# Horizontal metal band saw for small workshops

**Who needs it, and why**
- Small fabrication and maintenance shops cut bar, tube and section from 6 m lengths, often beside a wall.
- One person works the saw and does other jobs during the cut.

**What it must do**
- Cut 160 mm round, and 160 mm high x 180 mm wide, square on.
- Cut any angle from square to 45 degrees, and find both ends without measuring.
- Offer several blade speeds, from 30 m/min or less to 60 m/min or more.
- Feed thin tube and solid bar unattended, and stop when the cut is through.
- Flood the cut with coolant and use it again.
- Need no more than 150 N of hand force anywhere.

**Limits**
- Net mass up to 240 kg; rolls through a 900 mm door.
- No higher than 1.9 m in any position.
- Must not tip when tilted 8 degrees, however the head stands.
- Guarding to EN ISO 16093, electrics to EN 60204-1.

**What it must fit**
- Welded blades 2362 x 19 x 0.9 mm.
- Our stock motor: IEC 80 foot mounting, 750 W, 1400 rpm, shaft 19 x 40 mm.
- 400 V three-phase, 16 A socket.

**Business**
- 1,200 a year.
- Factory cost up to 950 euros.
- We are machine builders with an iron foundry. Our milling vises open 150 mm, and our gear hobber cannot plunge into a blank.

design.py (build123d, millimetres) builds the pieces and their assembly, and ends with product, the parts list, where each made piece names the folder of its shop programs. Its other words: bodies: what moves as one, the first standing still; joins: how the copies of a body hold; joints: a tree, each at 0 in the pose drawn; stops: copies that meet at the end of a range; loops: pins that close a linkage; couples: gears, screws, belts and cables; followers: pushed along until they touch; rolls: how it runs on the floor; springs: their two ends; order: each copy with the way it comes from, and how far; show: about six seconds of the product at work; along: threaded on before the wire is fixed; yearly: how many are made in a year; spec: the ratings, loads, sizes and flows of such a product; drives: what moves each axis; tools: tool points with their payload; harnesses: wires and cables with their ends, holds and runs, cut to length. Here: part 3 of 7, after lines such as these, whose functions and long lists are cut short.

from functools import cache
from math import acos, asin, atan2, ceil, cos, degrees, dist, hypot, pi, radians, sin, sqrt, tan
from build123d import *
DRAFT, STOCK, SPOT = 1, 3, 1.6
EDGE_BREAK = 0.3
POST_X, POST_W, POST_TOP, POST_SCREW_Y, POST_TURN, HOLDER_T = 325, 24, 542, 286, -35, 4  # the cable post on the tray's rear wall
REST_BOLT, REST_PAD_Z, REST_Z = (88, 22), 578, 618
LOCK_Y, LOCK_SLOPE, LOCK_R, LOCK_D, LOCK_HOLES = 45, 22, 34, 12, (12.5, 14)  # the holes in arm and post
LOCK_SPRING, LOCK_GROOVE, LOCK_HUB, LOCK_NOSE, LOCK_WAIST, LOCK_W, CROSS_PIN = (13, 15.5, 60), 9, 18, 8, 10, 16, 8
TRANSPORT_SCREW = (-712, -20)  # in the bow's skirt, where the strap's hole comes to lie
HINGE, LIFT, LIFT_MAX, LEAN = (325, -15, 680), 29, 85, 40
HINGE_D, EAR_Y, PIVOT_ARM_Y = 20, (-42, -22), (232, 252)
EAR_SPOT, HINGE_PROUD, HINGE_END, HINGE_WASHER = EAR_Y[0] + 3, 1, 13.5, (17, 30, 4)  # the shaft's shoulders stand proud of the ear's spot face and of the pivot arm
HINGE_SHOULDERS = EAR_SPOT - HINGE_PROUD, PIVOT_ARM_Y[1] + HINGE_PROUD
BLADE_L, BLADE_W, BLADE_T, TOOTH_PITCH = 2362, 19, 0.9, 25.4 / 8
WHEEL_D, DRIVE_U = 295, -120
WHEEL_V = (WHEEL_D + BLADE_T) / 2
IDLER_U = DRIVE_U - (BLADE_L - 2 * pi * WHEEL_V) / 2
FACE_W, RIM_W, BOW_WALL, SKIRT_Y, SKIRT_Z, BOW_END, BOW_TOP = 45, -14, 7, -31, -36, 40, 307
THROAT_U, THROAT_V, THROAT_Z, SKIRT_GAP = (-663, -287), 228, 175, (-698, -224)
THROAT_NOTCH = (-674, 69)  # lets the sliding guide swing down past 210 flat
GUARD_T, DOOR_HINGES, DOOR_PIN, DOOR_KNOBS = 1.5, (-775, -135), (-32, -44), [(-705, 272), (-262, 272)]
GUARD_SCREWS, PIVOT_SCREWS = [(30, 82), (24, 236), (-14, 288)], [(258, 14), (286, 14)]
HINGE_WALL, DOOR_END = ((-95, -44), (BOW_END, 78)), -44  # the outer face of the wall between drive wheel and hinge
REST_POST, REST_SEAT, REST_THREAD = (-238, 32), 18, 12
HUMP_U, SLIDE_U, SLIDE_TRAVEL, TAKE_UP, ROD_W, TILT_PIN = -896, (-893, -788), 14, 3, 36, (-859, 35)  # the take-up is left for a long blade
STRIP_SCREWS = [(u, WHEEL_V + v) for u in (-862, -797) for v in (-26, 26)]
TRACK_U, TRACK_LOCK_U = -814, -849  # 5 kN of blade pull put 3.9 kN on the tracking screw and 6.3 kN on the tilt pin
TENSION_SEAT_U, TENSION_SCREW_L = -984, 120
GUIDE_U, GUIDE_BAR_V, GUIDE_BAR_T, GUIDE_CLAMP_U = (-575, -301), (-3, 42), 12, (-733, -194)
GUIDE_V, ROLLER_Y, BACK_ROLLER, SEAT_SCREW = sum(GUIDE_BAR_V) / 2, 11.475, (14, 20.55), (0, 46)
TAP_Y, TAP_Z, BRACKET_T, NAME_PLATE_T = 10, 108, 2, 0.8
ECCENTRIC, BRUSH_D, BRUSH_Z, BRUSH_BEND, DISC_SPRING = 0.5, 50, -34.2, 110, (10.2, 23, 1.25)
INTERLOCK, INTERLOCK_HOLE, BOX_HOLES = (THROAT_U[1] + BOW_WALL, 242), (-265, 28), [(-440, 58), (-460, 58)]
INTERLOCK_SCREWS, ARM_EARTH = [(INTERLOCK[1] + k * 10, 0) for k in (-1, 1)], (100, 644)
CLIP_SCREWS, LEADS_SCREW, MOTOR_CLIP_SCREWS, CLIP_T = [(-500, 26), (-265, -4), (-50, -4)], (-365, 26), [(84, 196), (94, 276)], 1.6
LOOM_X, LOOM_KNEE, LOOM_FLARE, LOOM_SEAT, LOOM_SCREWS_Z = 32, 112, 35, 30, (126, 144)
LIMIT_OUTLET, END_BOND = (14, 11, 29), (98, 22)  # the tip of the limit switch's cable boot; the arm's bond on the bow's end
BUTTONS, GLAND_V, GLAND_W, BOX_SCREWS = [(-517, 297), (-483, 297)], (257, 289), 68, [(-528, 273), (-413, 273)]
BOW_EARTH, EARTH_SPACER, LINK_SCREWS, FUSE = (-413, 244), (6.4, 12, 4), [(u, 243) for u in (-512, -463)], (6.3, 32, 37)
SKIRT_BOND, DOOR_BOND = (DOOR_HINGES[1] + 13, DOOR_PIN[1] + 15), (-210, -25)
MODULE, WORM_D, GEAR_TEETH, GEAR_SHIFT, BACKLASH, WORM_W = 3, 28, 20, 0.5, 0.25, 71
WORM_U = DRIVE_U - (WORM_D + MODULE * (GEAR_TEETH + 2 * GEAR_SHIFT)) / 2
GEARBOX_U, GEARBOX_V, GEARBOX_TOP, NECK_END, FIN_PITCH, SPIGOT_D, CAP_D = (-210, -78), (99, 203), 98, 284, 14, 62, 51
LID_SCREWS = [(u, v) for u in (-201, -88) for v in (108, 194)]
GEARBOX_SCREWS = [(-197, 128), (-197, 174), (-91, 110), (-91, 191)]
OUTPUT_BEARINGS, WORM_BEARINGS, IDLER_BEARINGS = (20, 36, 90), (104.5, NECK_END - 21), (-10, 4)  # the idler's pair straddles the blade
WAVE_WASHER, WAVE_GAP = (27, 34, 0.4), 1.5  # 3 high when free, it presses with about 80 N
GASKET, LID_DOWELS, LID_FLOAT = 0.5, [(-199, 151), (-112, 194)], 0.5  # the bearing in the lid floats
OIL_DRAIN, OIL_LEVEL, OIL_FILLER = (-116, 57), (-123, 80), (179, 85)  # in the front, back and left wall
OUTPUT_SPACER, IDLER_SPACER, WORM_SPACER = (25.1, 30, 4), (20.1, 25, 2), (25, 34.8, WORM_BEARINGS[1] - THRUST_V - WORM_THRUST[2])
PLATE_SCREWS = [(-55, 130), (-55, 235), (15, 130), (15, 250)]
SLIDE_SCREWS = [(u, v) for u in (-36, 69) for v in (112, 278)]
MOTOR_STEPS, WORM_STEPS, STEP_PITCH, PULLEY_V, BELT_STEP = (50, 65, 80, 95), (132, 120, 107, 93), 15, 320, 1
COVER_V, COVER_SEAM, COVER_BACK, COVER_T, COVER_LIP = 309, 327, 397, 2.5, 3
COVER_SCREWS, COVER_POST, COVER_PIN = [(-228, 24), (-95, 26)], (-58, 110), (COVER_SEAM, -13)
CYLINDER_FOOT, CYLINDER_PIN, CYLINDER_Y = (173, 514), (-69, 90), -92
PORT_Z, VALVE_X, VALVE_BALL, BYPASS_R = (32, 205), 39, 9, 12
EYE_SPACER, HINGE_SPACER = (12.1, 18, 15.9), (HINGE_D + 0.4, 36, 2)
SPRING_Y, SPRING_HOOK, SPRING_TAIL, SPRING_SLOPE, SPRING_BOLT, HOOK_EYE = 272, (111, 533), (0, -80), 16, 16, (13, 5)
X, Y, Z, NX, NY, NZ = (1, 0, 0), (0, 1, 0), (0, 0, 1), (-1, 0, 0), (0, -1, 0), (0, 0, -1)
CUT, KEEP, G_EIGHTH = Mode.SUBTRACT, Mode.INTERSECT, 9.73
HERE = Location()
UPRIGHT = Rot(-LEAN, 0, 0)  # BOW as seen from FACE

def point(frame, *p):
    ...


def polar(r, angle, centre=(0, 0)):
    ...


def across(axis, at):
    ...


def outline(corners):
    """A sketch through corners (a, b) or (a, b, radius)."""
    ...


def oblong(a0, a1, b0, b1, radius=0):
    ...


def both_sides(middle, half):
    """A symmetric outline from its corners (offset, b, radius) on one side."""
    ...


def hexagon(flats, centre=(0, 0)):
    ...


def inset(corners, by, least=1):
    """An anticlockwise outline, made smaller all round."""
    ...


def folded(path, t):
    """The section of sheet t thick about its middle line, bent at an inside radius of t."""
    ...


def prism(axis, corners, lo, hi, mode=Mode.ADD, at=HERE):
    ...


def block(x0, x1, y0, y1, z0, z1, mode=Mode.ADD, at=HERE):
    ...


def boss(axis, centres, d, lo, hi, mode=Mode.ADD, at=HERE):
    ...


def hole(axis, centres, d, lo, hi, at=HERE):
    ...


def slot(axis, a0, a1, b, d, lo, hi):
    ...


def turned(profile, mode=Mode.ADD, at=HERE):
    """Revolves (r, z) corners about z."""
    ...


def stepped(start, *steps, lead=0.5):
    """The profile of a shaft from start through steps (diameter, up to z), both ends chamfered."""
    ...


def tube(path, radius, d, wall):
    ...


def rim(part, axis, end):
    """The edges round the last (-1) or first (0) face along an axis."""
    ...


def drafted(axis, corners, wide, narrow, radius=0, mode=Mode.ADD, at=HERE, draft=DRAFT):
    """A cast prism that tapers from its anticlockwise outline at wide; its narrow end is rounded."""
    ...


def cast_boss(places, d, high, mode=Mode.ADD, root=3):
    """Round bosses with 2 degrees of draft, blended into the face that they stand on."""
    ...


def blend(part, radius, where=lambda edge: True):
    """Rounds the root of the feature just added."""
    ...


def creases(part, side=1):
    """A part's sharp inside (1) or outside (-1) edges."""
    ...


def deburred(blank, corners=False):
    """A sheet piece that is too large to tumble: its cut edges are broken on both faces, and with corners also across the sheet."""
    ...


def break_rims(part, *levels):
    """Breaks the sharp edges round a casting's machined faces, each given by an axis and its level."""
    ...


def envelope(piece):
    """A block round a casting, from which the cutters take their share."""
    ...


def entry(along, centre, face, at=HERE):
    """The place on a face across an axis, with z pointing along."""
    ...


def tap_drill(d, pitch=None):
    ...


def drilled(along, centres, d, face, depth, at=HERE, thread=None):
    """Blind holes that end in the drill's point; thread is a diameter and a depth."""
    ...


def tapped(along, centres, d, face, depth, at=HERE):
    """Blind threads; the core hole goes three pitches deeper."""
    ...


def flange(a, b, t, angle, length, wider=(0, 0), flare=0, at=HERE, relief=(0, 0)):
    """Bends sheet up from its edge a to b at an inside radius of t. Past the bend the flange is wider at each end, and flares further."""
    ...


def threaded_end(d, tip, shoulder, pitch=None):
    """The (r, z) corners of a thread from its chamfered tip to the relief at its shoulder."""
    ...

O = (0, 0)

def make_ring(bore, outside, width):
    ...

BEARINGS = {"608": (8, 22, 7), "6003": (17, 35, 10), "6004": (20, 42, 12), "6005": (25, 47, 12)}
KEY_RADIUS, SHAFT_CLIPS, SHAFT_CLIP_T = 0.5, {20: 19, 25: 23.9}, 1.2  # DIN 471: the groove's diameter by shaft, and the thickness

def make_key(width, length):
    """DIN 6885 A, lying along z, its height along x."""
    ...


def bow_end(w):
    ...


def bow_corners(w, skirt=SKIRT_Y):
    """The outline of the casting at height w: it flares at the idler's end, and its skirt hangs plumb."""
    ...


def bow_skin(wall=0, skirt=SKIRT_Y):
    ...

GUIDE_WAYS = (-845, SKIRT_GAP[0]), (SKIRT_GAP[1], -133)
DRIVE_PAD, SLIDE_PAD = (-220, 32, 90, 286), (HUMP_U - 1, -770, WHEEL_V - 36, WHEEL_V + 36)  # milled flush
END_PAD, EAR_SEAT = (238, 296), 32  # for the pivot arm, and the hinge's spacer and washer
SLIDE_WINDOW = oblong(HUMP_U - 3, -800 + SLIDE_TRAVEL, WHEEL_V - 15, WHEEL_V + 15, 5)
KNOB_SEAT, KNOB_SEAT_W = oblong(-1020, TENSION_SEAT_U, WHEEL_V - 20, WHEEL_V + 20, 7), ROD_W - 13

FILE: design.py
CYLINDER_LUG_Y, LUG_SCREW, SKIRT_HOLES = CYLINDER_Y + 23 - HINGE[1], (-61, 46), [(-773, 0), (-762, -26)]
LEAF_SCREWS = [(u + k * 26, DOOR_PIN[1] + 15) for u in DOOR_HINGES for k in (-1, 1)]
FIXTURE_HOLES = [(-870, 70), (-750, 70), (-470, 262), (5, 68), (-30, 298), (3, 298)]  # the bow is screwed down through them to be milled
END_BOND_SEAT, END_WALL = Pos(bow_end(END_BOND[1]), *END_BOND) * Rot(0, 90 - DRAFT, 0), 13  # square to the drafted wall
BOW_BOSS = 24, 10  # inside the shell, for the screws of guide arms and motor base
HUMP_ROOM = oblong(-970, HUMP_U - 11, WHEEL_V - 24, WHEEL_V + 13, 3), 18, 60
# Ribs round the slide's window, and gussets that run the beam out into the shell, keep the iron to about 45 MPa of tension at 5 kN of blade pull
RIB_W, WINDOW_RIBS, CROSS_RIB_U = 19, (WHEEL_V - 38, WHEEL_V + 38), -770
GUSSET = [(-2, 238, 0), (12, 238, 6), (28, 257, 15), (130, 290, 6), (135, 312, 0), (-2, 312, 0)]  # outward from the throat, and v
# A cutter runs round both wheels, the idler's travel included, and leaves 2.5 to their flanges whatever the casting does
WHEEL_ROOM_R, WHEEL_ROOM_W = WHEEL_D / 2 + 5.5, 15
WHEEL_ROOMS = [oblong(u0 - WHEEL_ROOM_R, u1 + WHEEL_ROOM_R, WHEEL_V - WHEEL_ROOM_R, WHEEL_V + WHEEL_ROOM_R, WHEEL_ROOM_R)
               for u0, u1 in ((DRIVE_U, DRIVE_U), (IDLER_U - TAKE_UP, IDLER_U + SLIDE_TRAVEL))]


def on_hinge_wall(u, inward=0):
    """A point of the slanting wall that parts the drive wheel's room from the hinge."""
    (u0, v0), (u1, v1) = HINGE_WALL
    return u, v0 + ((u - u0) * (v1 - v0) + inward * dist(*HINGE_WALL)) / (u1 - u0)

def bow_room():
    """The two wheels' rooms, and the channel for the blade's return run."""
    (t0, t1), (s0, s1), (notch_u, notch_v), under, wall = THROAT_U, SKIRT_GAP, THROAT_NOTCH, FACE_W - BOW_WALL, BOW_WALL
    with BuildPart() as throat:
        prism(Z, [(s0 - wall, 22), (s0 + wall, 22), (s0 + wall, -80), (s1 + wall, -80), (s1 + wall, 26, 6), (-261, 62, 13), (t1 + wall, 102, 50), (t1 + wall, 320),
                  (t0 - wall, 320), (t0 - wall, notch_v + 28, 12), (notch_u - wall, notch_v + 12, 8), (notch_u - wall, 55, 4), (s0 - wall, 55, 7)], RIM_W, FACE_W)
        prism(X, oblong(287, 330, RIM_W - 10, 15, 3), t0 - wall, t1 + wall, CUT)
    with BuildPart() as room:
        bow_skin(6.5, SKIRT_Y + wall)
        block(-1010, 50, -80, 320, under, 50, CUT)
        add(throat.part, mode=CUT)
        prism(Z, [(BOW_END, 195), (BOW_END, 320), (-48, 320), (-24, 278, 20), (14, 232, 20)], RIM_W, FACE_W, CUT)
        prism(Z, [on_hinge_wall(-140), (BOW_END, -90), (BOW_END, 125), (*on_hinge_wall(12, 6), 30), on_hinge_wall(-140, 6)], RIM_W, FACE_W, CUT)
        # Ribs, the tension screw's boss, and the pad behind the recess
        rib = [(3.4, under + 1, 0), (2.8, 20, 2.5)]
        for u0, u1, v in ((-990, t0, 83), (-990, t0, 228), (t1, BOW_END, 80), (t1, BOW_END, 212)):
            prism(X, both_sides(v, rib), u0, u1, CUT)
        for v in WINDOW_RIBS:
            prism(X, both_sides(v, [(7.5, under + 1, 0), (6.9, RIB_W, 2.5)]), -1000, t0, CUT)
        prism(Y, both_sides(CROSS_RIB_U, [(6, under + 1, 0), (5.5, RIB_W + 6, 2.5)]), *WINDOW_RIBS, CUT)
        for end, out in zip(THROAT_U, (-1, 1)):
            drafted(Z, [(end + out * run, v, radius) for run, v, radius in GUSSET[::out]], under + 1, RIB_W, 2.5, CUT)
        prism(X, oblong(WHEEL_V - 20, WHEEL_V + 22, 19, 50, 5), -1000, -970, CUT)
        drafted(Z, oblong(-1010, -890, 156, 228, 12), under, under - 4, mode=CUT, draft=65)
        fillet([edge for edge in creases(room, -1) if edge.center().Z > RIM_W + 1 and not s0 < edge.center().X < s0 + 2 * wall], 2.5)
        cast_boss([entry(NZ, at, RIB_W) for at in DOOR_KNOBS], 18, RIB_W - RIM_W, CUT)
        cast_boss([entry(NZ, at, under) for at in [(u, GUIDE_V) for u in GUIDE_CLAMP_U] + PLATE_SCREWS], *BOW_BOSS, CUT)
    return room.part


def hinge_ear():
    """The plate that the hinge shaft passes, with the lug for the cylinder standing out from it."""
    (y0, y1), left, top = EAR_Y, -96, 98
    with BuildPart() as ear:
        drafted(Y, [(left, -44), (50, -44), (50, top), (-40, top, 8), (-48, 113, 12), (left, 107, 16)], 20, CYLINDER_LUG_Y, draft=0.5)
        prism(X, [(y1, -50), (30, -50), (30, 120), (y1 - 4, 120), (y1 - 4, 104, 5), (18, 69), (y1, 36)], -100, 60, CUT)
        drafted(Y, [(-110, -50), (60, -50), (60, 125), (-62, 125), (-42, 72, 6), (-74, 62, 10), (-79, 20, 5), (-110, 20)], CYLINDER_LUG_Y, y0, 3, CUT)
        fillet([edge for edge in creases(ear, -1) if edge.center().X < 45 and edge.center().Z > -40], 2.5)
    return UPRIGHT * ear.part


@cache
def bow_casting():
    """A ribbed shell, open toward the door, with a solid beam over the throat."""
    (t0, t1), (s0, s1), under = THROAT_U, SKIRT_GAP, FACE_W - BOW_WALL
    throat = [(s0, -80), (s1, -80), (s1, 24, 8), (-266, 57, 20), (t1, 100, 60), (t1, THROAT_V, 5), (t0, THROAT_V, 5),
              (t0, THROAT_NOTCH[1], 6), (*THROAT_NOTCH, 3), (THROAT_NOTCH[0], 48, 3.5), (s0, 48, 4)]
    with BuildPart() as hump:
        prism(X, both_sides(WHEEL_V - 8, [(40, 26, 0), (26, 68, 11)]), -1000, HUMP_U)
        prism(Y, [(TENSION_SEAT_U - STOCK, 20), (HUMP_U - 4, 20), (HUMP_U - 5.5, 70), (TENSION_SEAT_U - 2, 70)], 90, 190, KEEP)
        fillet([edge for edge in creases(hump, -1) if edge.center().Z > 27], 4)
    with BuildPart() as ear:
        add(hinge_ear())
        prism(Y, [(bow_end(-30), -30), (60, -30), (60, 130), (bow_end(130), 130)], -80, 100, CUT)
    with BuildPart() as hinge_room:
        block(-130, BOW_END + 20, SKIRT_Y + BOW_WALL, 200, SKIRT_Z - 14, 56, at=UPRIGHT)
        prism(Z, [on_hinge_wall(-140), on_hinge_wall(200), (-140, 250)], -200, 100, CUT)
        fillet(hinge_room.edges(), 3)
    with BuildPart() as part:
        bow_skin()
        fillet(rim(part, Axis.Z, -1), 5)
        prism(Z, throat, RIM_W, 60, CUT)
        prism(Y, oblong(t0, t1, 60, THROAT_Z, 5), 100, 260, CUT, UPRIGHT)
        fillet([edge for edge in rim(part, Axis.Z, -1) if s0 + 10 < edge.center().X < s1 - 10 and 30 < edge.center().Y < THROAT_V + 1], 3)
        drafted(Z, oblong(-1010, -906, 186, 222, 5), FACE_W, FACE_W - 4, 2, CUT, draft=10)
        add(hump.part)
        blend(part, 3)
        # Ways for the guide arms, two beads beside the throat, and pads
        for u0, u1 in GUIDE_WAYS:
            drafted(Z, oblong(u0, u1, GUIDE_BAR_V[0] - 4.5, GUIDE_BAR_V[1] + 5.5, 4), under, FACE_W + STOCK, draft=3)
            blend(part, 2, lambda edge: edge.center().Y > GUIDE_BAR_V[1] and edge.length > 50)
        for v, start in ((173, -744), (222, -732)):
            drafted(Z, oblong(start - 2, t0 - 4, v - 4.5, v + 4.5, 4.4), FACE_W - 0.5, FACE_W + 1.5, 2, draft=50)
        for pad in (DRIVE_PAD, SLIDE_PAD):
            drafted(Z, oblong(*pad, 8), FACE_W - 1, FACE_W + STOCK, draft=50)
        with BuildPart():
            drafted(X, oblong(END_PAD[0] - 5, END_PAD[1], RIM_W - 20, under + 2, 8), BOW_END - 1.5, BOW_END + STOCK, draft=50)
            drafted(Z, oblong(0, BOW_END + STOCK, 0, BOW_TOP), RIM_W, FACE_W, mode=KEEP)
        with BuildPart():  # pads for belt cover, cable clips and gland
            for u, w in (*COVER_SCREWS, *CLIP_SCREWS, LEADS_SCREW, INTERLOCK_HOLE):
                drafted(Z, oblong(u - 9, u + 9, BOW_TOP - 6, COVER_V + STOCK, 2), RIM_W, w + 9)
        blend(part, 2, lambda edge: edge.center().Y > BOW_TOP - 3 and edge.center().Z > RIM_W + 1)
        add(ear.part)
        blend(part, 3, lambda edge: edge.center().X < 0 and edge.center().Z > -5)
        add([bow_room(), hinge_room.part], mode=CUT)
        cast_boss(entry(Y, O, SKIRT_Y + BOW_WALL, UPRIGHT), EAR_SEAT - 2, EAR_Y[1] + STOCK - SKIRT_Y - BOW_WALL)
        block(-1010, 50, -60, 60, -80, SKIRT_Z, CUT, UPRIGHT)
        # The rest post's boss; room for drive wheel, blade and tension screw
        boss(Z, REST_POST, 20, REST_SEAT, 62, at=UPRIGHT)
        hole(Z, REST_POST, 22, -20, REST_SEAT, UPRIGHT)
        turned([(0, RIM_W - 10), (WHEEL_ROOM_R - 1.5, RIM_W - 10), (WHEEL_ROOM_R - 1.5, 17, 3), (0, 17)], CUT, Pos(DRIVE_U, WHEEL_V))
        fillet(creases(part).sort_by(SortBy.LENGTH)[-1], 2)
        prism(X, oblong(-6.5, 6.5, RIM_W - 10, 14, 4), s1 - 1, s1 + BOW_WALL + 1, CUT)
        drafted(Z, *HUMP_ROOM, 2.5, CUT, draft=0)
    return part.part


def make_bow():
    with BuildPart() as part:
        add(bow_casting())
        for pad in (DRIVE_PAD, SLIDE_PAD, *[(u0 - 5, u1 + 5, GUIDE_BAR_V[0] - 0.1, GUIDE_BAR_V[1] + 0.1) for u0, u1 in GUIDE_WAYS]):
            block(*pad, FACE_W, FACE_W + STOCK, CUT)
        block(BOW_END, BOW_END + STOCK, 0, BOW_TOP, RIM_W, FACE_W, CUT)
        block(THROAT_U[0], 0, COVER_V, COVER_V + STOCK, RIM_W, FACE_W, CUT)
        for room in WHEEL_ROOMS:
            prism(Z, room, RIM_W - 1, WHEEL_ROOM_W, CUT)
        prism(Z, SLIDE_WINDOW, 20, FACE_W + 10, CUT)
        prism(Z, KNOB_SEAT, KNOB_SEAT_W, 70, CUT)
        with BuildPart(mode=KEEP):
            envelope(part.part)
            hole(X, (WHEEL_V, ROD_W), 10.5, TENSION_SEAT_U, HUMP_U)
            hole(Z, (DRIVE_U, WHEEL_V), SPIGOT_D, 20, FACE_W)
            for places, d in ((STRIP_SCREWS, 6), ([(u, GUIDE_V) for u in GUIDE_CLAMP_U], 10), (GEARBOX_SCREWS, 9)):
                hole(Z, places, d, 27, FACE_W)
            hole(Z, FIXTURE_HOLES, 8, RIM_W, FACE_W)
            tapped(NZ, PLATE_SCREWS, 8, FACE_W, 20)
            drilled(NZ, SLIDE_SCREWS[:2], 9, FACE_W, 3.5)
            tapped(NZ, BOX_SCREWS, 5, FACE_W, 11)
            tapped(NZ, BOW_EARTH, 6, FACE_W, 9)
            tapped(NZ, LINK_SCREWS, 4, FACE_W, 8)
            tapped(Z, DOOR_KNOBS, 6, RIM_W, 13)
            tapped(Z, GUARD_SCREWS, 5, RIM_W, 11)
            tapped(NY, [CLIP_SCREWS[0], LEADS_SCREW], 5, COVER_V, 10)
            hole(Z, O, 5, -END_WALL, 1, END_BOND_SEAT)
            hole(Y, CLIP_SCREWS[1:], 5, BOW_TOP - 10, COVER_V)
            tapped(NX, PIVOT_SCREWS, 10, BOW_END, 19)
            hole(X, INTERLOCK_SCREWS, 4, THROAT_U[1], INTERLOCK[0])
            tapped(NY, COVER_SCREWS, 6, COVER_V, 12)
            drilled(NY, INTERLOCK_HOLE, tap_drill(8), COVER_V, COVER_V - THROAT_V - 5, thread=(8, 10))
            # Square to the skirt
            hole(Y, O, EAR_SEAT, EAR_Y[1], 60, UPRIGHT)
            hole(Y, O, EAR_SEAT, EAR_Y[0], EAR_SPOT, UPRIGHT)
            hole(Y, O, HINGE_D, *EAR_Y, UPRIGHT)
            drilled(Y, CYLINDER_PIN, 12, CYLINDER_LUG_Y, 10, UPRIGHT)
            tapped(Y, CYLINDER_PIN, 10, CYLINDER_LUG_Y, 28.5, UPRIGHT)
            tapped(Y, LUG_SCREW, 8, EAR_Y[0], 14, UPRIGHT)
            hole(Y, [*LEAF_SCREWS, *SKIRT_HOLES, SKIRT_BOND], 5, SKIRT_Y - 1, SKIRT_Y + 8, UPRIGHT)
            hole(Y, TRANSPORT_SCREW, 6, SKIRT_Y - 1, SKIRT_Y + 8, UPRIGHT)
            tapped(Z, REST_POST, 8, REST_SEAT, REST_THREAD, UPRIGHT)
        break_rims(part, (Axis.Y, COVER_V), (Axis.X, TENSION_SEAT_U), (Axis.Z, FACE_W + STOCK))
    return part.part


PIVOT_PLATE = [(-28, -10, 20), (0, -32, 10), (0, -60, 4), (-18, -68, 10), (-18, -100, 17), (46, -90, 6), (46, -66, 20), (28, 0, 30),
               (BOW_END + 17, 120, 20), (BOW_END + 17, 164, 4), (14, 164, 8)]
PIVOT_FLANGE = [(PIVOT_ARM_Y[1] + STOCK, 123), (PIVOT_ARM_Y[1] + STOCK, 218), (211, 217, 8), (164, 180, 8), (213, 124, 8)]
PIVOT_MILLED, PIVOT_FLANGE_T = 55, 14  # the inner face is milled below this z
PIVOT_STEP = PIVOT_ARM_Y[0] - 5, 167  # the flange is milled before this y and above this z


def pivot_arm_casting():
    (y0, y1), parting = PIVOT_ARM_Y, PIVOT_ARM_Y[1] + STOCK
    with BuildPart() as part:
        prism(X, PIVOT_FLANGE, BOW_END - 5, BOW_END + 20)
        drafted(Y, oblong(BOW_END - 4, BOW_END + 17, 100, 230), parting, 160, mode=KEEP)
        drafted(Y, PIVOT_PLATE, parting, y0 - 2, 2)
        blend(part, 3, lambda edge: edge.center().X < BOW_END)
        prism(Z, [(32, y0 - 2), (50, y0 - 2), (50, y0 + 8.4)], -105, -10, CUT)  # 30 degree ramp for the limit switch's roller
    return part.part


def make_pivot_arm():
    """Carries the bow's far side on the hinge shaft; its tail takes the spring, trips the limit switch and meets the upper stop."""
    (y0, y1), lean, back = PIVOT_ARM_Y, Rot(LEAN, 0, 0), BOW_END + PIVOT_FLANGE_T
    with BuildPart() as part:
        add(pivot_arm_casting())
        block(-40, 70, y1, y1 + STOCK, -105, 230, CUT)
        block(-40, 70, y0 - STOCK, y0, -105, PIVOT_MILLED, CUT)
        prism(X, [(150, 110), (PIVOT_STEP[0], 110), PIVOT_STEP, (y1, PIVOT_STEP[1]), (y1, 230), (150, 230)], BOW_END - 5, BOW_END, CUT)
        hole(X, PIVOT_SCREWS, 11, BOW_END, back, lean)
        hole(X, PIVOT_SCREWS, 18, back, back + 4, lean)
        hole(Y, O, HINGE_D, y0, y1)
        hole(Y, SPRING_TAIL, SPRING_BOLT, y0, y1)
        hole(X, ((y0 + y1) / 2, 0), CROSS_PIN - 0.02, -30, 30)
        tapped(NY, LOOM_SCREWS, 5, y1, 10)
    return part.part


LOOM_SCREWS = [(LOOM_X, z) for z in LOOM_SCREWS_Z]
LOOM_TAB = Pos(LOOM_X, PIVOT_ARM_Y[1] + HOLDER_T / 2, LOOM_KNEE) * Rot(LOOM_FLARE - 90, 0, 0) * Pos(0, LOOM_SEAT, HOLDER_T / 2)  # under the clip's screw


def loom_bracket_blank():
    y = PIVOT_ARM_Y[1]
    with BuildPart() as part:
        path = [(y + HOLDER_T / 2, LOOM_SCREWS_Z[1] + 9), (y + HOLDER_T / 2, LOOM_KNEE), tuple(point(LOOM_TAB, 0, 9, -HOLDER_T / 2)[1:])]
        prism(X, folded(path, HOLDER_T), LOOM_X - 9, LOOM_X + 9)
        hole(Y, LOOM_SCREWS, 5.5, y, y + HOLDER_T)
    return part.part


def make_loom_bracket():
    with BuildPart() as part:
        add(loom_bracket_blank())
        hole(Z, O, 5, -HOLDER_T, 0, LOOM_TAB)
    return part.part


HINGE_SPAN = HINGE_SHOULDERS[1] - HINGE_SHOULDERS[0]
HINGE_PINS = [(0, HINGE_SHOULDERS[0] - y) for y in (LOCK_Y - HINGE[1], sum(PIVOT_ARM_Y) / 2)]  # for the lock-out's finger and the pivot arm


def hinge_shaft_profile(d=HINGE_D - 0.06):
    """M16 at both ends, running out under the washers. These seat on the shoulders, at 230 MPa for 50 N m, so the nuts cannot pinch the lugs."""
    end = [(d / 2, -1), (9.7, 0), (8, 0), (8, HINGE_END - 1.5), (6.5, HINGE_END), (0, HINGE_END)]
    return [(r, -HINGE_SPAN - z) for r, z in end[::-1]] + end


def make_hinge_shaft():
    with BuildPart() as part:
        turned(hinge_shaft_profile())
        hole(X, HINGE_PINS, CROSS_PIN + 0.03, -HINGE_D, HINGE_D)
    return part.part


def make_hinge_spacer():
    return make_ring(*HINGE_SPACER)


REST_POST_L = HINGE[2] + REST_SEAT - REST_Z
REST_POST_PROFILE = [*threaded_end(8, 1 - REST_THREAD, 0), (7, 0), (7, REST_POST_L - 1), (6, REST_POST_L), (0, REST_POST_L)]


def make_rest_post():
    with BuildPart() as part:
        turned(REST_POST_PROFILE)
        hole(X, (0, REST_POST_L - 12), 5, -7, 7)  # for a tommy bar
    return part.part


def make_name_plate():
    with BuildPart() as part:
        prism(Z, oblong(-882, -738, 62, 101, 1.5), FACE_W, FACE_W + NAME_PLATE_T)
        chamfer(rim(part, Axis.Z, -1), EDGE_BREAK)
    return part.part


def wheel_door_blank():
    (t0, t1), (s0, s1) = THROAT_U, SKIRT_GAP
    with BuildPart() as part:
        (heel, _, radius), _, _, *idler_end = bow_corners(RIM_W)
        prism(Z, [(heel - 2, -44, radius), (s0, -44, 4), (s0, 50, 4), (t0 - 2, 50, 4), (t0 - 2, 292, 6), (t1, 292, 6), (t1, 100, 60), (-262, 56, 10), (s1 - 2, 44, 6),
                  (s1 - 2, -44, 4), (-99, -44), (-99, -36), on_hinge_wall(-86), (*on_hinge_wall(DOOR_END), 4), (DOOR_END, BOW_TOP, 4), *idler_end], RIM_W - GUARD_T, RIM_W)
        middle = RIM_W - GUARD_T / 2
        prism(X, folded([(300, middle), (BOW_TOP + 2.5, middle), (BOW_TOP + 2.5, RIM_W - 15)], GUARD_T), -860, -275)
        hole(Z, DOOR_KNOBS, 7, RIM_W - GUARD_T, RIM_W)
        hole(Z, DOOR_BOND, 5.5, RIM_W - GUARD_T, RIM_W)
    return part.part


def make_wheel_door():
    return deburred(wheel_door_blank())


def end_guard_blank():
    with BuildPart() as part:
        prism(Z, [(*on_hinge_wall(DOOR_END + 2), 2), (*on_hinge_wall(BOW_END), 5), (BOW_END, BOW_TOP, 10), (DOOR_END + 2, BOW_TOP, 3)], RIM_W - GUARD_T, RIM_W)
        hole(Z, GUARD_SCREWS, 5.5, RIM_W - GUARD_T, RIM_W)
    return part.part


def make_hinge_leaf():
    """The leaf on the skirt, with the pin along x."""
    with BuildPart() as part:
        block(-36, 36, -1, 1, 0, 22)
        boss(X, O, 8, -36, 36)
        block(-18, 18, -5, 5, -5, 5, CUT)
        boss(X, O, 4, -18, 18)
        hole(Y, [(k * 26, 15) for k in (-1, 0, 1)], 5.5, -1, 1)
    return part.part


def make_door_leaf():
    with BuildPart() as part:
        top = RIM_W - GUARD_T - point(UPRIGHT, 0, *DOOR_PIN)[2]
        boss(X, O, 8, -17.8, 17.8)
        block(-17.8, 17.8, 0, 30, top - 2, top)
        hole(X, O, 4.1, -18, 18)
    return part.part


def make_blade():
    """Endless, and twisted upright between the guides."""
    u0, u1, h, t = GUIDE_U[0] - 75, GUIDE_U[1] + 15, BLADE_W / 2, BLADE_T / 2
    with BuildPart() as part:
        with BuildSketch(Plane.XY.offset(-h)):
            with Locations(((IDLER_U + DRIVE_U) / 2, WHEEL_V)):
                SlotCenterToCenter(DRIVE_U - IDLER_U, WHEEL_D + 2 * BLADE_T)
                SlotCenterToCenter(DRIVE_U - IDLER_U, WHEEL_D, mode=CUT)
        extrude(amount=BLADE_W)
        block(IDLER_U + 5, DRIVE_U - 5, -5, 5, -h, h, CUT)
        section = oblong(-t, t, -h, h)
        for flat, upright in ((IDLER_U + 5, u0), (DRIVE_U - 5, u1)):
            loft([Rot(-LEAN * k / 4, 0, 0) * across(X, flat + (upright - flat) * k / 4) * outline(section) for k in range(5)])
        tips = [u0 + TOOTH_PITCH * k for k in range(1, int((u1 - u0) / TOOTH_PITCH))]
        teeth = [corner for u in tips for corner in ((u, -h), (u, 1.5 - h))]
        prism(Y, [(u0, h), (u0, -h), *teeth, (tips[-1] + TOOTH_PITCH, -h), (u1, -h), (u1, h)], -t, t, at=UPRIGHT)
    return part.part


WHEEL_HUB_R, WHEEL_WEB, WHEEL_RIM = 28, (1, 8), (-6.5, 12.5)
TREAD = [(WHEEL_D / 2, WHEEL_RIM[0], 0.8), (WHEEL_D / 2, BLADE_W / 2 + 0.1), (WHEEL_D / 2 + 3, BLADE_W / 2 + 0.1), (WHEEL_D / 2 + 3, WHEEL_RIM[1], 0.8)]
DRIVE_FACE, DRIVE_HUB, IDLER_FACE, IDLER_HUB = -7, OUTPUT_BEARINGS[0], IDLER_BEARINGS[0], IDLER_BEARINGS[1] + 12  # the ends of the hubs
KEYWAYS = {17: (5, 3, 2.3), 19: (6, 3.5, 2.8), 25: (8, 4, 3.3)}  # DIN 6885 by shaft: width, depth in the shaft and in the hub
# Both hubs on the output shaft are pressed on, which carries a cut; two opposite keys take a jam.
KEY_PAIR, TIGHT_BORE = (0, 180), 0.03


def keyed_bore(d, lo, hi, keys=(0,), tight=0):
    width, _, depth = KEYWAYS[d]
    hole(Z, O, d - tight, lo, hi)
    for turn in keys:
        block(0, d / 2 + depth, -width / 2, width / 2, lo, hi, CUT, Rot(0, 0, turn))


def key_place(d, middle, length):
    return Pos(d / 2 - KEYWAYS[d][1], 0, middle)


def shaft_key(d, middle, length):
    return make_key(KEYWAYS[d][0], length)


def band_wheel_casting(face, hub_top):
    """Rim, web with six windows, and hub; parted in the middle of the web."""
    r, hub, (under, over), middle = WHEEL_D / 2, WHEEL_HUB_R, WHEEL_WEB, sum(WHEEL_WEB) / 2
    low, high = WHEEL_RIM[0] - STOCK, WHEEL_RIM[1] + STOCK
    with BuildPart() as window:
        turned([(0, under), (30.3, under), (30, middle), (30.3, over), (0, over)])
    with BuildPart() as part:
        turned([(0, face - STOCK), (hub, face - STOCK), (hub + 1, under, 3), (r - 10, under, 3), (r - 9, low), (r + STOCK, low), (r + 3.5 + STOCK, middle),
                (r + 3 + STOCK, high), (r - 9, high), (r - 10, over, 3), (hub + 1, over, 3), (hub, hub_top + STOCK), (0, hub_top + STOCK)])
        with PolarLocations(86, 6):
            add(window.part, mode=CUT)
    return part.part


def band_wheel(face, hub_top):
    """Turned on hub and rim; the flange stands behind the blade's back."""
    clear = WHEEL_HUB_R + 10
    add(band_wheel_casting(face, hub_top))
    turned([(0, face), (clear, face), (clear, WHEEL_RIM[0]), *TREAD, (clear, WHEEL_RIM[1]), (clear, hub_top), (0, hub_top)], KEEP)


DRIVE_NOSE = [(15.5, DRIVE_HUB), (15.5, DRIVE_HUB - 3), (WHEEL_HUB_R + 2, DRIVE_HUB - 3)]  # bears on the inner ring only
DRIVE_MOUTH = [(13, DRIVE_HUB), (12.5 - TIGHT_BORE / 2, DRIVE_HUB - 2)]  # a 15 degree lead-in


def clip_groove(face):
    """The ends of a DIN 471 groove before a hub's face."""
    return face - SHAFT_CLIP_T - 0.05, face + 0.05


def make_drive_wheel():
    with BuildPart() as part:
        band_wheel(DRIVE_FACE, DRIVE_HUB)
        turned([*DRIVE_NOSE, (DRIVE_NOSE[-1][0], DRIVE_HUB)], CUT)
        keyed_bore(DRIVE_KEY[0], DRIVE_FACE, DRIVE_HUB, KEY_PAIR, TIGHT_BORE)  # keyed hub 25
        bored(DRIVE_MOUTH)
    return part.part


def bearing_seat(number, mouth, floor, fit=-0.02):
    """The (r, z) corners of a housing seat, from its lead-in to the shoulder's edge."""
    r, on = (BEARINGS[number][1] + fit) / 2, 1 if floor > mouth else -1
    return [(r + 0.5, mouth), (r, mouth + on), (r, floor), (r - 2.5, floor)]


def bored(corners, at=HERE):
    turned([(0, corners[0][1]), *corners, (0, corners[-1][1])], CUT, at)


IDLER_SEATS = bearing_seat("6004", IDLER_FACE, IDLER_FACE + 12), bearing_seat("6004", IDLER_HUB, IDLER_BEARINGS[1])


def make_idler_wheel():
    with BuildPart() as part:
        band_wheel(IDLER_FACE, IDLER_HUB)
        bored(IDLER_SEATS[0] + IDLER_SEATS[1][::-1])  # housing seats 6004
    return part.part


def make_idler_spacer():
    return make_ring(*IDLER_SPACER)


AXLE_SEAT_W, AXLE_JOURNAL, AXLE_SHOULDER, AXLE_COLLAR, AXLE_FLATS = (24, 43), 20, 26, 35, 30
AXLE_RELIEF = AXLE_JOURNAL, IDLER_HUB, -1


def idler_axle_profile(stock=0):
    """The journal, a shoulder for the inner ring, and a wide collar that the M12 draws against the seat."""
    collar = stepped(clip_groove(IDLER_FACE)[0] - 2, (AXLE_JOURNAL - 0.01 + stock, IDLER_HUB), (AXLE_SHOULDER, IDLER_HUB + 1), (AXLE_COLLAR, AXLE_SEAT_W[0]))
    return [*collar[:-3], (AXLE_COLLAR / 2, AXLE_SEAT_W[0]), *threaded_end(12, 40, AXLE_SEAT_W[0])[::-1]]


IDLER_AXLE = idler_axle_profile()


def make_idler_axle():
    r = AXLE_COLLAR / 2
    with BuildPart() as part:
        turned(IDLER_AXLE)
        relieved([AXLE_RELIEF])
        turned(oblong(SHAFT_CLIPS[AXLE_JOURNAL] / 2, r, *clip_groove(IDLER_FACE)), CUT)
        for turn in (0, 180):
            block(-r, r, AXLE_FLATS / 2, r, IDLER_HUB, AXLE_SEAT_W[0], CUT, Rot(0, 0, turn))
    return part.part


AXLE_SEAT = oblong(-866, -800, *AXLE_SEAT_W, 2)


def make_axle_seat():
    """Rocks on its pin in the slide, to track the blade."""
    with BuildPart() as part:
        prism(Y, AXLE_SEAT, -10, 10)
        hole(Y, TILT_PIN, 6.03, -10, 10)
        hole(Z, (IDLER_U, 0), 12, *AXLE_SEAT_W)
        hole(Z, (TRACK_LOCK_U, 0), 8, *AXLE_SEAT_W)
    return part.part


SLIDE_W, SLIDE_HALVES = (26, FACE_W, FACE_W + 5, FACE_W + 12), (14.9, 19.5, 14)  # tongue, flange and back
SLIDE_TONGUE, SLIDE_FORK = oblong(SLIDE_U[0], -850, -SLIDE_HALVES[0], SLIDE_HALVES[0], 3), oblong(-871, -835, -10.1, 10.1, 5)


def make_tension_slide():
    (low, sole, flange_top, top), (_, wide, narrow) = SLIDE_W, SLIDE_HALVES
    with BuildPart() as part:
        block(*SLIDE_U, -narrow, narrow, sole, top)
        block(*SLIDE_U, -wide, wide, sole, flange_top)
        prism(Z, SLIDE_TONGUE, low, sole)
        prism(Z, SLIDE_FORK, low, sole, CUT)
        hole(X, (0, ROD_W), 10, SLIDE_U[0], TILT_PIN[0])
        hole(Y, TILT_PIN, 5.98, -wide, wide)
        hole(Z, (TRACK_U, 0), 8, sole, top)
        hole(Z, (TRACK_LOCK_U, 0), 9, sole, top)
    return part.part


STRIP_HOLES, STRIP_REBATE = [(side * (STRIP_SCREWS[2][0] - STRIP_SCREWS[0][0]) / 2, 0) for side in (-1, 1)], (-6.4, 5.1)


def make_slide_strip():
    with BuildPart() as part:
        half = STRIP_HOLES[1][0] + 11
        block(-half, half, -11.5, 8.5, 0, 10)
        block(-half, half, -11.5, STRIP_REBATE[0], 0, STRIP_REBATE[1], CUT)
        hole(Z, STRIP_HOLES, 6.6, 0, 10)
    return part.part


def make_end_guard():
    return deburred(end_guard_blank())


# ---------------------------------------------------------------- blade guides
GUIDE_TOP = FACE_W + GUIDE_BAR_T
GUIDE_HEAD = [(GUIDE_BAR_V[0], GUIDE_TOP, 2), (GUIDE_BAR_V[0], 38, 4), (16, 22, 6), (GUIDE_BAR_V[1], 22, 6), (GUIDE_BAR_V[1], GUIDE_TOP, 2)]
# Tail, back and face of the head, and the ends of the slot
SLIDING_ARM = -841, GUIDE_U[0] - 47, GUIDE_U[0] - 27, (GUIDE_CLAMP_U[0] - 69.5, -654)
FIXED_ARM = -140, GUIDE_U[1] + 47, GUIDE_U[1] + 27, (-222, -166)


def guide_arm(tail, back, face, slot_ends):
    """A slotted bar on the bow's face, with a head that hangs down to the guide seat."""
    prism(X, GUIDE_HEAD, *sorted((tail, face)))
    block(*sorted((tail, back)), *GUIDE_BAR_V, 0, FACE_W, CUT)
    slot(Z, *slot_ends, GUIDE_V, 11, FACE_W, GUIDE_TOP)
    hole(X, SEAT_SCREW, 8, *sorted((back, face)), UPRIGHT)


def make_sliding_guide_arm():
    with BuildPart() as part:
        guide_arm(*SLIDING_ARM)
    return part.part


def make_fixed_guide_arm():
    with BuildPart() as part:
        guide_arm(*FIXED_ARM)
    return part.part


SEAT_LOW, SEAT_HIGH, SEAT_HALF, ROLLER_GAP = 12, 30, 20, (2, 3.6)  # the gap's floor and half width
GUIDE_SEAT = [(-27, SEAT_LOW), (22, SEAT_LOW, 2), (22, SEAT_HIGH, 4), (-15, SEAT_HIGH, 5), (-15, 57, 3), (-27, 57)]
GUARD_HOLE, BRACKET_HOLE, BRACKET_Y = (-21, 24), (-21, 37), (SEAT_HALF, SEAT_HALF + BRACKET_T)


def make_guide_seat():
    """x points into the cut; the blade's middle is the x axis."""
    with BuildPart() as part:
        prism(Y, GUIDE_SEAT, -SEAT_HALF, SEAT_HALF)
        block(ROLLER_GAP[0], 22, -ROLLER_GAP[1], ROLLER_GAP[1], SEAT_LOW, SEAT_HIGH, CUT)
        hole(Y, BACK_ROLLER, 7.98, -SEAT_HALF, SEAT_HALF)
        hole(Z, [(-ECCENTRIC, side * ROLLER_Y) for side in (-1, 1)], 8, SEAT_LOW, SEAT_HIGH)
        hole(X, SEAT_SCREW, 9, -27, -15)
        for along, side in ((Y, -SEAT_HALF), (NY, SEAT_HALF)):
            tapped(along, [GUARD_HOLE, BRACKET_HOLE], 5, side, 12)
    return part.part

ROLLER_JOURNAL = stepped(-9, (7.98, -7.25), (6, -6.5), (7.98, 7.5), (10.5, 8.5))[:-3] + [(5.25, 8), (0, 8)]
ROLLER_SHANK, ROLLER_HEX, ROLLER_THREAD = [(0, SEAT_LOW), (3.99, SEAT_LOW), (3.99, 38), (3, 39), (0, 39)], 12, 12


def make_roller_pin():
    """The journal is eccentric to the shank: turning the hexagon sets the rollers to the blade."""
    with BuildPart() as part:
        turned(ROLLER_SHANK)
        prism(Z, hexagon(ROLLER_HEX), ROLLER_JOURNAL[-1][1], SEAT_LOW)
        turned(ROLLER_JOURNAL, at=Pos(ECCENTRIC, 0))
    return part.part


BRUSH_PLATE = Plane((0, -SEAT_HALF - BRACKET_T, 0), X, Y).location
BRUSH_AXLE = BRUSH_PLATE * Pos(GUARD_HOLE[0], -BRUSH_Z, 4) * Rot(0, -BRUSH_BEND, 0) * Pos(8, 0, -4) * Rot(180, 0, 0)


def make_brush_bracket():
    """Holds the chip brush askew under the teeth, which turn it."""
    x, z = GUARD_HOLE
    with BuildPart() as part:
        prism(Y, [(x - 12, BRUSH_Z - 8, 3), (x, BRUSH_Z - 8), (x, 6, 3), (x + 6, 14, 3), (x + 6, z + 6, 3), (x - 5.5, z + 6, 3),
                  (x - 5.5, 14, 3), (x - 12, 6, 3)], -SEAT_HALF - BRACKET_T, -SEAT_HALF)
        flange((x, -BRUSH_Z - 8), (x, 8 - BRUSH_Z), BRACKET_T, BRUSH_BEND, 16, at=BRUSH_PLATE)
        hole(Z, O, 6.2, -BRACKET_T, 0, BRUSH_AXLE)
        hole(Y, GUARD_HOLE, 5.5, -SEAT_HALF - BRACKET_T, -SEAT_HALF)
    return part.part


def make_brush():
    with BuildPart() as part:
        turned([(3.1, 0), (12, 0), (13, 1.5), (BRUSH_D / 2, 0), (BRUSH_D / 2, 8), (13, 6.5), (12, 8), (3.1, 8)])
    return part.part


GUARD_JOG, GUARD_Y, GUARD_LEFT = -34, -12, -190


def make_blade_guard():
    """Its head is screwed to the seat; the trough runs under the teeth, and slides into the bow with the guide."""
    middle = -SEAT_HALF - GUARD_T / 2
    with BuildPart() as part:
        prism(Z, folded([(-8, middle), (GUARD_JOG, middle), (GUARD_JOG + middle - GUARD_Y, GUARD_Y), (GUARD_LEFT, GUARD_Y)], GUARD_T), -9, 31)
        prism(Y, [(GUARD_LEFT, -9), (-8, -9, 4), (-8, 30, 4), (-26, 30, 2), (-26, 26, 1), (GUARD_JOG + 2, 26, 2), (GUARD_JOG + 2, 10), (GUARD_LEFT, 10, 3)], -30, 0, KEEP)
        prism(X, folded([(GUARD_Y, 0), (GUARD_Y, -13), (3, -13), polar(12, LEAN, (3, -13))], GUARD_T), GUARD_LEFT, GUARD_JOG - 14)
        hole(Y, GUARD_HOLE, 5.5, middle - GUARD_T, -SEAT_HALF)
    return part.part


def make_throat_guard():
    """Screwed inside the skirt; it closes the idler's room round the sliding guard."""
    inner, end = SKIRT_Y + BOW_WALL, SKIRT_GAP[0] + 2
    left, middle = SKIRT_HOLES[0][0] - 9, inner + GUARD_T / 2
    with BuildPart() as part:
        prism(Y, [(left, -32, 3), (end - 6, -32, 3), (end + 8, -22, 3), (end + 8, 10, 2), (end - 5, 10), (end - 5, 25), (left, 12, 3)], inner, inner + GUARD_T)
        prism(Z, folded([(end - 8, middle), (end, middle), (end, 0)], GUARD_T), 13, 25)
        prism(X, [(-16, 13), (16, 13, 3), (16, -3, 1), (43, 20, 3), (11, 58, 3), (-16, 36, 3)], end - GUARD_T / 2, end + GUARD_T / 2)
        hole(Y, SKIRT_HOLES, 5.5, inner, inner + GUARD_T)
        hole(Y, TRANSPORT_SCREW, 7, inner, inner + GUARD_T)
    return part.part


def make_fixed_blade_guard():
    with BuildPart() as part:
        prism(Y, [(-14, 31, 2), (-26, 31, 2), (-26, 24), (-73, 24, 2), (-73, -6, 2), (-45, -6), (-45, -38, 6), (-36, -48, 6), (-18, -46, 3), (-14, 0)], *BRACKET_Y)
        hole(Y, GUARD_HOLE, 5.5, *BRACKET_Y)
    return part.part


def make_tap_bracket():
    middle = sum(BRACKET_Y) / 2
    with BuildPart() as part:
        prism(Z, folded([(-13, middle), (-26, middle), (-26, -3)], BRACKET_T), 60, TAP_Z + 14)
        prism(Y, [(-27, 30, 2), (-13, 30, 2), (-13, 60), (-23, 60), (-23, 58), (-27, 58)], *BRACKET_Y)
        hole(Y, BRACKET_HOLE, 5.5, *BRACKET_Y)
        hole(X, (TAP_Y - 2, TAP_Z), 10, -28, -24)
    return part.part


def make_coolant_tap():
    """Mini ball valve: G1/8 male along +x, hose tail along -x."""
    with BuildPart() as part:
        prism(X, hexagon(15), -28, 0)
        turned([(0, -54), (3.5, -54), (4.6, -48), (3.8, -48), (4.6, -41), (3.8, -41), (4.6, -34), (4.6, -28), (0, -28)], at=Rot(0, 90, 0))
        boss(X, O, G_EIGHTH, 0, 9)
        boss(Z, (-13, 0), 10, 0, 13)
        hole(Z, (-13, 0), 5, 0, 13)
        hole(X, O, 4, -54, 9)
        with Locations((-13, 0, 0)):
            Sphere(VALVE_BALL / 2 + 0.02, mode=CUT)
    return part.part


def make_valve_lever(reach, stem):
    """Lever, stem and ball; the lever lies on z = 0 and points along -x, in line with the ball's bore."""
    with BuildPart() as part:
        boss(Z, O, 4.96, -stem, 1)
        with Locations((0, 0, -stem)):
            Sphere(VALVE_BALL / 2)
        hole(X, (0, -stem), 4, -6, 6)
        prism(Z, [(6, -5, 3), (6, 5, 3), (-reach, 6.5, 4), (-reach, -6.5, 4)], 0, 5)
    return part.part


def make_nozzle_elbow():
    with BuildPart() as part:
        prism(X, oblong(-7.5, 7.5, -7.5, 7.5, 2), 0, 22)
        prism(Z, hexagon(12, (15, 0)), -20, -7)
        hole(X, O, G_EIGHTH, 0, 9)
        hole(X, O, 5, 0, 17)
        hole(Z, (15, 0), 4, -20, 0)
        hole(Z, (15, 0), 6, -20, -10)
    return part.part


NOZZLE = [(0, 0, 0), (0, 0, -20), (27, -6, -47), (29, -7, -63)], 14, 6, 1


def make_nozzle():
    return tube(*NOZZLE)


# ---------------------------------------------------------------- gearbox and belt drive
FINS, FIN_T, FIN_H = [GEARBOX_U[0] + 3 + FIN_PITCH * k for k in range(10)], 5.8, 7.5
CAP_SCREWS = [polar(21.5, 90 + 120 * k) for k in range(3)]


OIL_ROOM = [(-188, 110.5, 6), (-103, 110.5, 12), (-82.5, 130, 12), (-82.5, 166, 12), (-103, 185.5, 12), (-188, 185.5, 6)]
GEAR_ROOM = 75, 57.5  # diameter and floor of the cut that clears the worm wheel
OUTPUT_SEATS = bearing_seat("6005", OUTPUT_BEARINGS[0] - 1, OUTPUT_BEARINGS[0] + 12), bearing_seat("6005", 57, OUTPUT_BEARINGS[1])
LID_SEAT = [*bearing_seat("6005", OUTPUT_BEARINGS[2], OUTPUT_BEARINGS[2] + 12 + LID_FLOAT, 0.02), (21, OUTPUT_BEARINGS[2] + 13)]
HOUSING_TOP, HOUSING_END, LID_TOP = GEARBOX_TOP - GASKET, NECK_END - GASKET, GEARBOX_TOP + 9
WORM_FLOOR = WORM_BEARINGS[0] - WAVE_GAP
WORM_SEAT = bearing_seat("6003", HOUSING_END, WORM_FLOOR, 0.02)  # the bearings slide in, and the cap holds them
# Each oil port's place, the way into the housing, the wall's outer face, the diameter of its spot face, and the wall's thickness
OIL_PORTS = {"drain": (OIL_DRAIN, Y, GEARBOX_V[0], 12, 11), "level": (OIL_LEVEL, NY, GEARBOX_V[1], 18, 23), "filler": (OIL_FILLER, X, GEARBOX_U[0], 18, 23)}


def gear_core():
    """The oil room and the cored bores, with their prints."""
    output = Pos(DRIVE_U, WHEEL_V)
    with BuildPart() as part:
        drafted(Z, inset(OIL_ROOM, -0.5), GEARBOX_TOP + 20, 52, 3)
        cast_boss(output * Pos(0, 0, 52), 55, 5, CUT, 2.5)
        turned([(0, 0), (17, 0), (19, 60), (0, 60)], at=output)
        turned([(0, WHEEL_V), (14, WHEEL_V), (14, NECK_END + 30, 8), (0, NECK_END + 32)], at=entry(Y, (WORM_U, WORM_W), 0))
    return part.part


def comb(middles, root, tip, taper=0):
    """The corners (along, out) of a row of cooling fins, round at root and tip."""
    half = [(FIN_T / 2, root, 2.5), (FIN_T / 2 - taper, tip, 1.9)]
    return [(middle - side * a, b, radius) for middle in middles for side in (1, -1) for a, b, radius in half[::side]]


def gear_housing_casting():
    """Parted through the worm's axis; finned on three sides."""
    (u0, u1), (v0, v1), sole = GEARBOX_U, GEARBOX_V, FACE_W - STOCK
    left = [(u, v, radius) for v, u, radius in comb([v0 + 10 + FIN_PITCH * k for k in range(7)], u0, u0 - FIN_H)]
    back = comb([u for u in FINS[1:-1] if abs(u - WORM_U) > 30], v1, v1 + FIN_H)
    plan = [(u0, v0, 4), *comb(FINS[1:-1], v0, v0 - FIN_H), (u1, v0, 4), (u1, v1, 4), *back[::-1], (u0, v1, 4), *left[::-1]]
    neck = [(26.6, v1 - 5), (26.6, v1 - 0.6), (24, v1 - 0.6, 2.4), (CAP_D / 2, NECK_END - 12), (CAP_D / 2, NECK_END + 2)]
    with BuildPart() as part:
        for end in (sole, HOUSING_TOP + STOCK):
            drafted(Z, plan, WORM_W, end)
        turned([(0, v1 - 5), *neck, (0, NECK_END + 2.5)], at=entry(Y, (WORM_U, WORM_W), 0))
        cast_boss(entry(NZ, (DRIVE_U, WHEEL_V), sole), SPIGOT_D + 4, sole - 16)
        add(gear_core(), mode=CUT)
    return part.part


def make_gear_housing():
    output, worm, nose = Pos(DRIVE_U, WHEEL_V), (WORM_U, WORM_W), OUTPUT_SEATS[0][0][1]
    with BuildPart() as part:
        add(gear_housing_casting())
        turned([(0, nose), (SPIGOT_D / 2 - 0.03, nose), (SPIGOT_D / 2 - 0.03, FACE_W), (200, FACE_W), (200, HOUSING_TOP), (0, HOUSING_TOP)], KEEP, output)
        hole(Y, worm, CAP_D + 1, HOUSING_END, NECK_END + STOCK)
        bored(OUTPUT_SEATS[0] + OUTPUT_SEATS[1][::-1], output)  # housing seats 6005
        bored(WORM_SEAT, entry(Y, worm, 0))  # housing seat 6003 and 51203
        hole(Z, O, *GEAR_ROOM, HOUSING_TOP, output)
        with BuildPart(mode=KEEP):
            envelope(part.part)
            tapped(NZ, LID_SCREWS, 6, HOUSING_TOP, 14)
            drilled(NZ, LID_DOWELS, 4.99, HOUSING_TOP, 7)
            tapped(Z, GEARBOX_SCREWS, 8, FACE_W, 15)
            tapped(NY, CAP_SCREWS, 4, HOUSING_END, 9, Pos(WORM_U, 0, WORM_W))
            for at, inward, face, spot, wall in OIL_PORTS.values():
                hole(Z, O, spot, -FIN_H - 0.5, SPOT, entry(inward, at, face))
                hole(Z, O, G_EIGHTH, SPOT, SPOT + wall + 2, entry(inward, at, face))
    return part.part


def gear_lid_casting():
    (u0, u1), (v0, v1), sole, tip = GEARBOX_U, GEARBOX_V, GEARBOX_TOP - STOCK, LID_TOP + 8
    with BuildPart() as part:
        prism(Y, [(u1, sole), (u0, sole), *comb(FINS, LID_TOP, tip, 0.6)[1:-1]], v0 - 4, v1 + 4)
        prism(X, [(v0 - 4, sole), (v1 + 4, sole), (v1 + 2, tip + 0.2, 6), (v0 - 2, tip + 0.2, 6)], u0, u1, KEEP)
        gap = (FIN_PITCH - FIN_T) / 2 + 0.6
        drafted(Z, oblong(-gap, gap, -8, 8, 3), tip, sole, mode=CUT, at=[Pos(u + FIN_PITCH / 2, v) for u in FINS[:-1] for v in (v0 - 7.5, v1 + 7.5)], draft=1.5)
        cast_boss(entry(NZ, (DRIVE_U, WHEEL_V), sole), 62, GEARBOX_TOP - OUTPUT_BEARINGS[2])
    return part.part


LID_FACE = [(29, OUTPUT_BEARINGS[2]), (29, GEARBOX_TOP), (110, GEARBOX_TOP)]


def make_gear_lid():
    output = Pos(DRIVE_U, WHEEL_V)
    with BuildPart() as part:
        add(gear_lid_casting())
        turned([(0, OUTPUT_BEARINGS[2]), *LID_FACE, (LID_FACE[-1][0], FACE_W), (0, FACE_W)], CUT, output)
        bored(LID_SEAT, output)  # housing seat 6005
        hole(Z, LID_SCREWS, 6.6, GEARBOX_TOP, LID_TOP)
        hole(Z, LID_SCREWS, 13, LID_TOP - SPOT, LID_TOP + 10)
        drilled(Z, LID_DOWELS, 5.03, GEARBOX_TOP, 5)
    return part.part


LID_GASKET = inset(oblong(*GEARBOX_U, *GEARBOX_V, 4), 0.5), inset(OIL_ROOM, -0.5)


def make_lid_gasket():
    with BuildPart() as part:
        prism(Z, LID_GASKET[0], 0, GASKET)
        prism(Z, LID_GASKET[1], 0, GASKET, CUT)
        hole(Z, LID_SCREWS, 6.6, 0, GASKET)
        hole(Z, LID_DOWELS, 5.4, 0, GASKET)
    return part.part


def make_cap_gasket():
    with BuildPart() as part:
        add(make_ring(35.2, CAP_D, GASKET))
        hole(Z, CAP_SCREWS, 4.4, 0, GASKET)
    return part.part


def make_output_spacer():
    return make_ring(*OUTPUT_SPACER)


SPACER_RECESS = [(14.5, WORM_SPACER[2]), (14.5, WORM_SPACER[2] - 1), (WORM_SPACER[0] / 2, WORM_SPACER[2] - 1)]  # clears the ball bearing's seal


def make_worm_spacer():
    """Carries the thrust on to the outer bearing's outer ring."""
    with BuildPart() as part:
        add(make_ring(*WORM_SPACER))
        bored(SPACER_RECESS)
    return part.part


def make_breather():
    with BuildPart() as part:
        turned([(0, -8), (G_EIGHTH / 2, -8), (G_EIGHTH / 2, 0), (5.5, 0), (5.5, 9, 2), (0, 9)])
        prism(Z, hexagon(13), 0, 6)
        hole(Z, O, 3, -8, 7.5)
        hole(X, (0, 7), 1, -6, 6)
    return part.part


def make_drain_plug():
    with BuildPart() as part:
        turned(stepped(-7, (G_EIGHTH, 0)))
        prism(Z, hexagon(5), -4, 0, CUT)
    return part.part


# Keys as shaft diameter, middle and length
DRIVE_KEY, GEAR_KEY, PULLEY_KEY = (25, (DRIVE_FACE + DRIVE_HUB) / 2, 25), (25, WORM_W + 3.5, 28), (17, PULLEY_V + 22 - WHEEL_V, 30)
GEAR_WIDTH, GEAR_D, GEAR_CENTRES, THROAT_R = 24, 70, DRIVE_U - WORM_U, 11.5
GEAR_HUB = -GEAR_WIDTH / 2, OUTPUT_BEARINGS[2] - WORM_W
GEAR_MOUTH = [(GEAR_KEY[0] / 2 + 0.5, GEAR_HUB[0]), ((GEAR_KEY[0] - TIGHT_BORE) / 2, GEAR_HUB[0] + 0.5)]
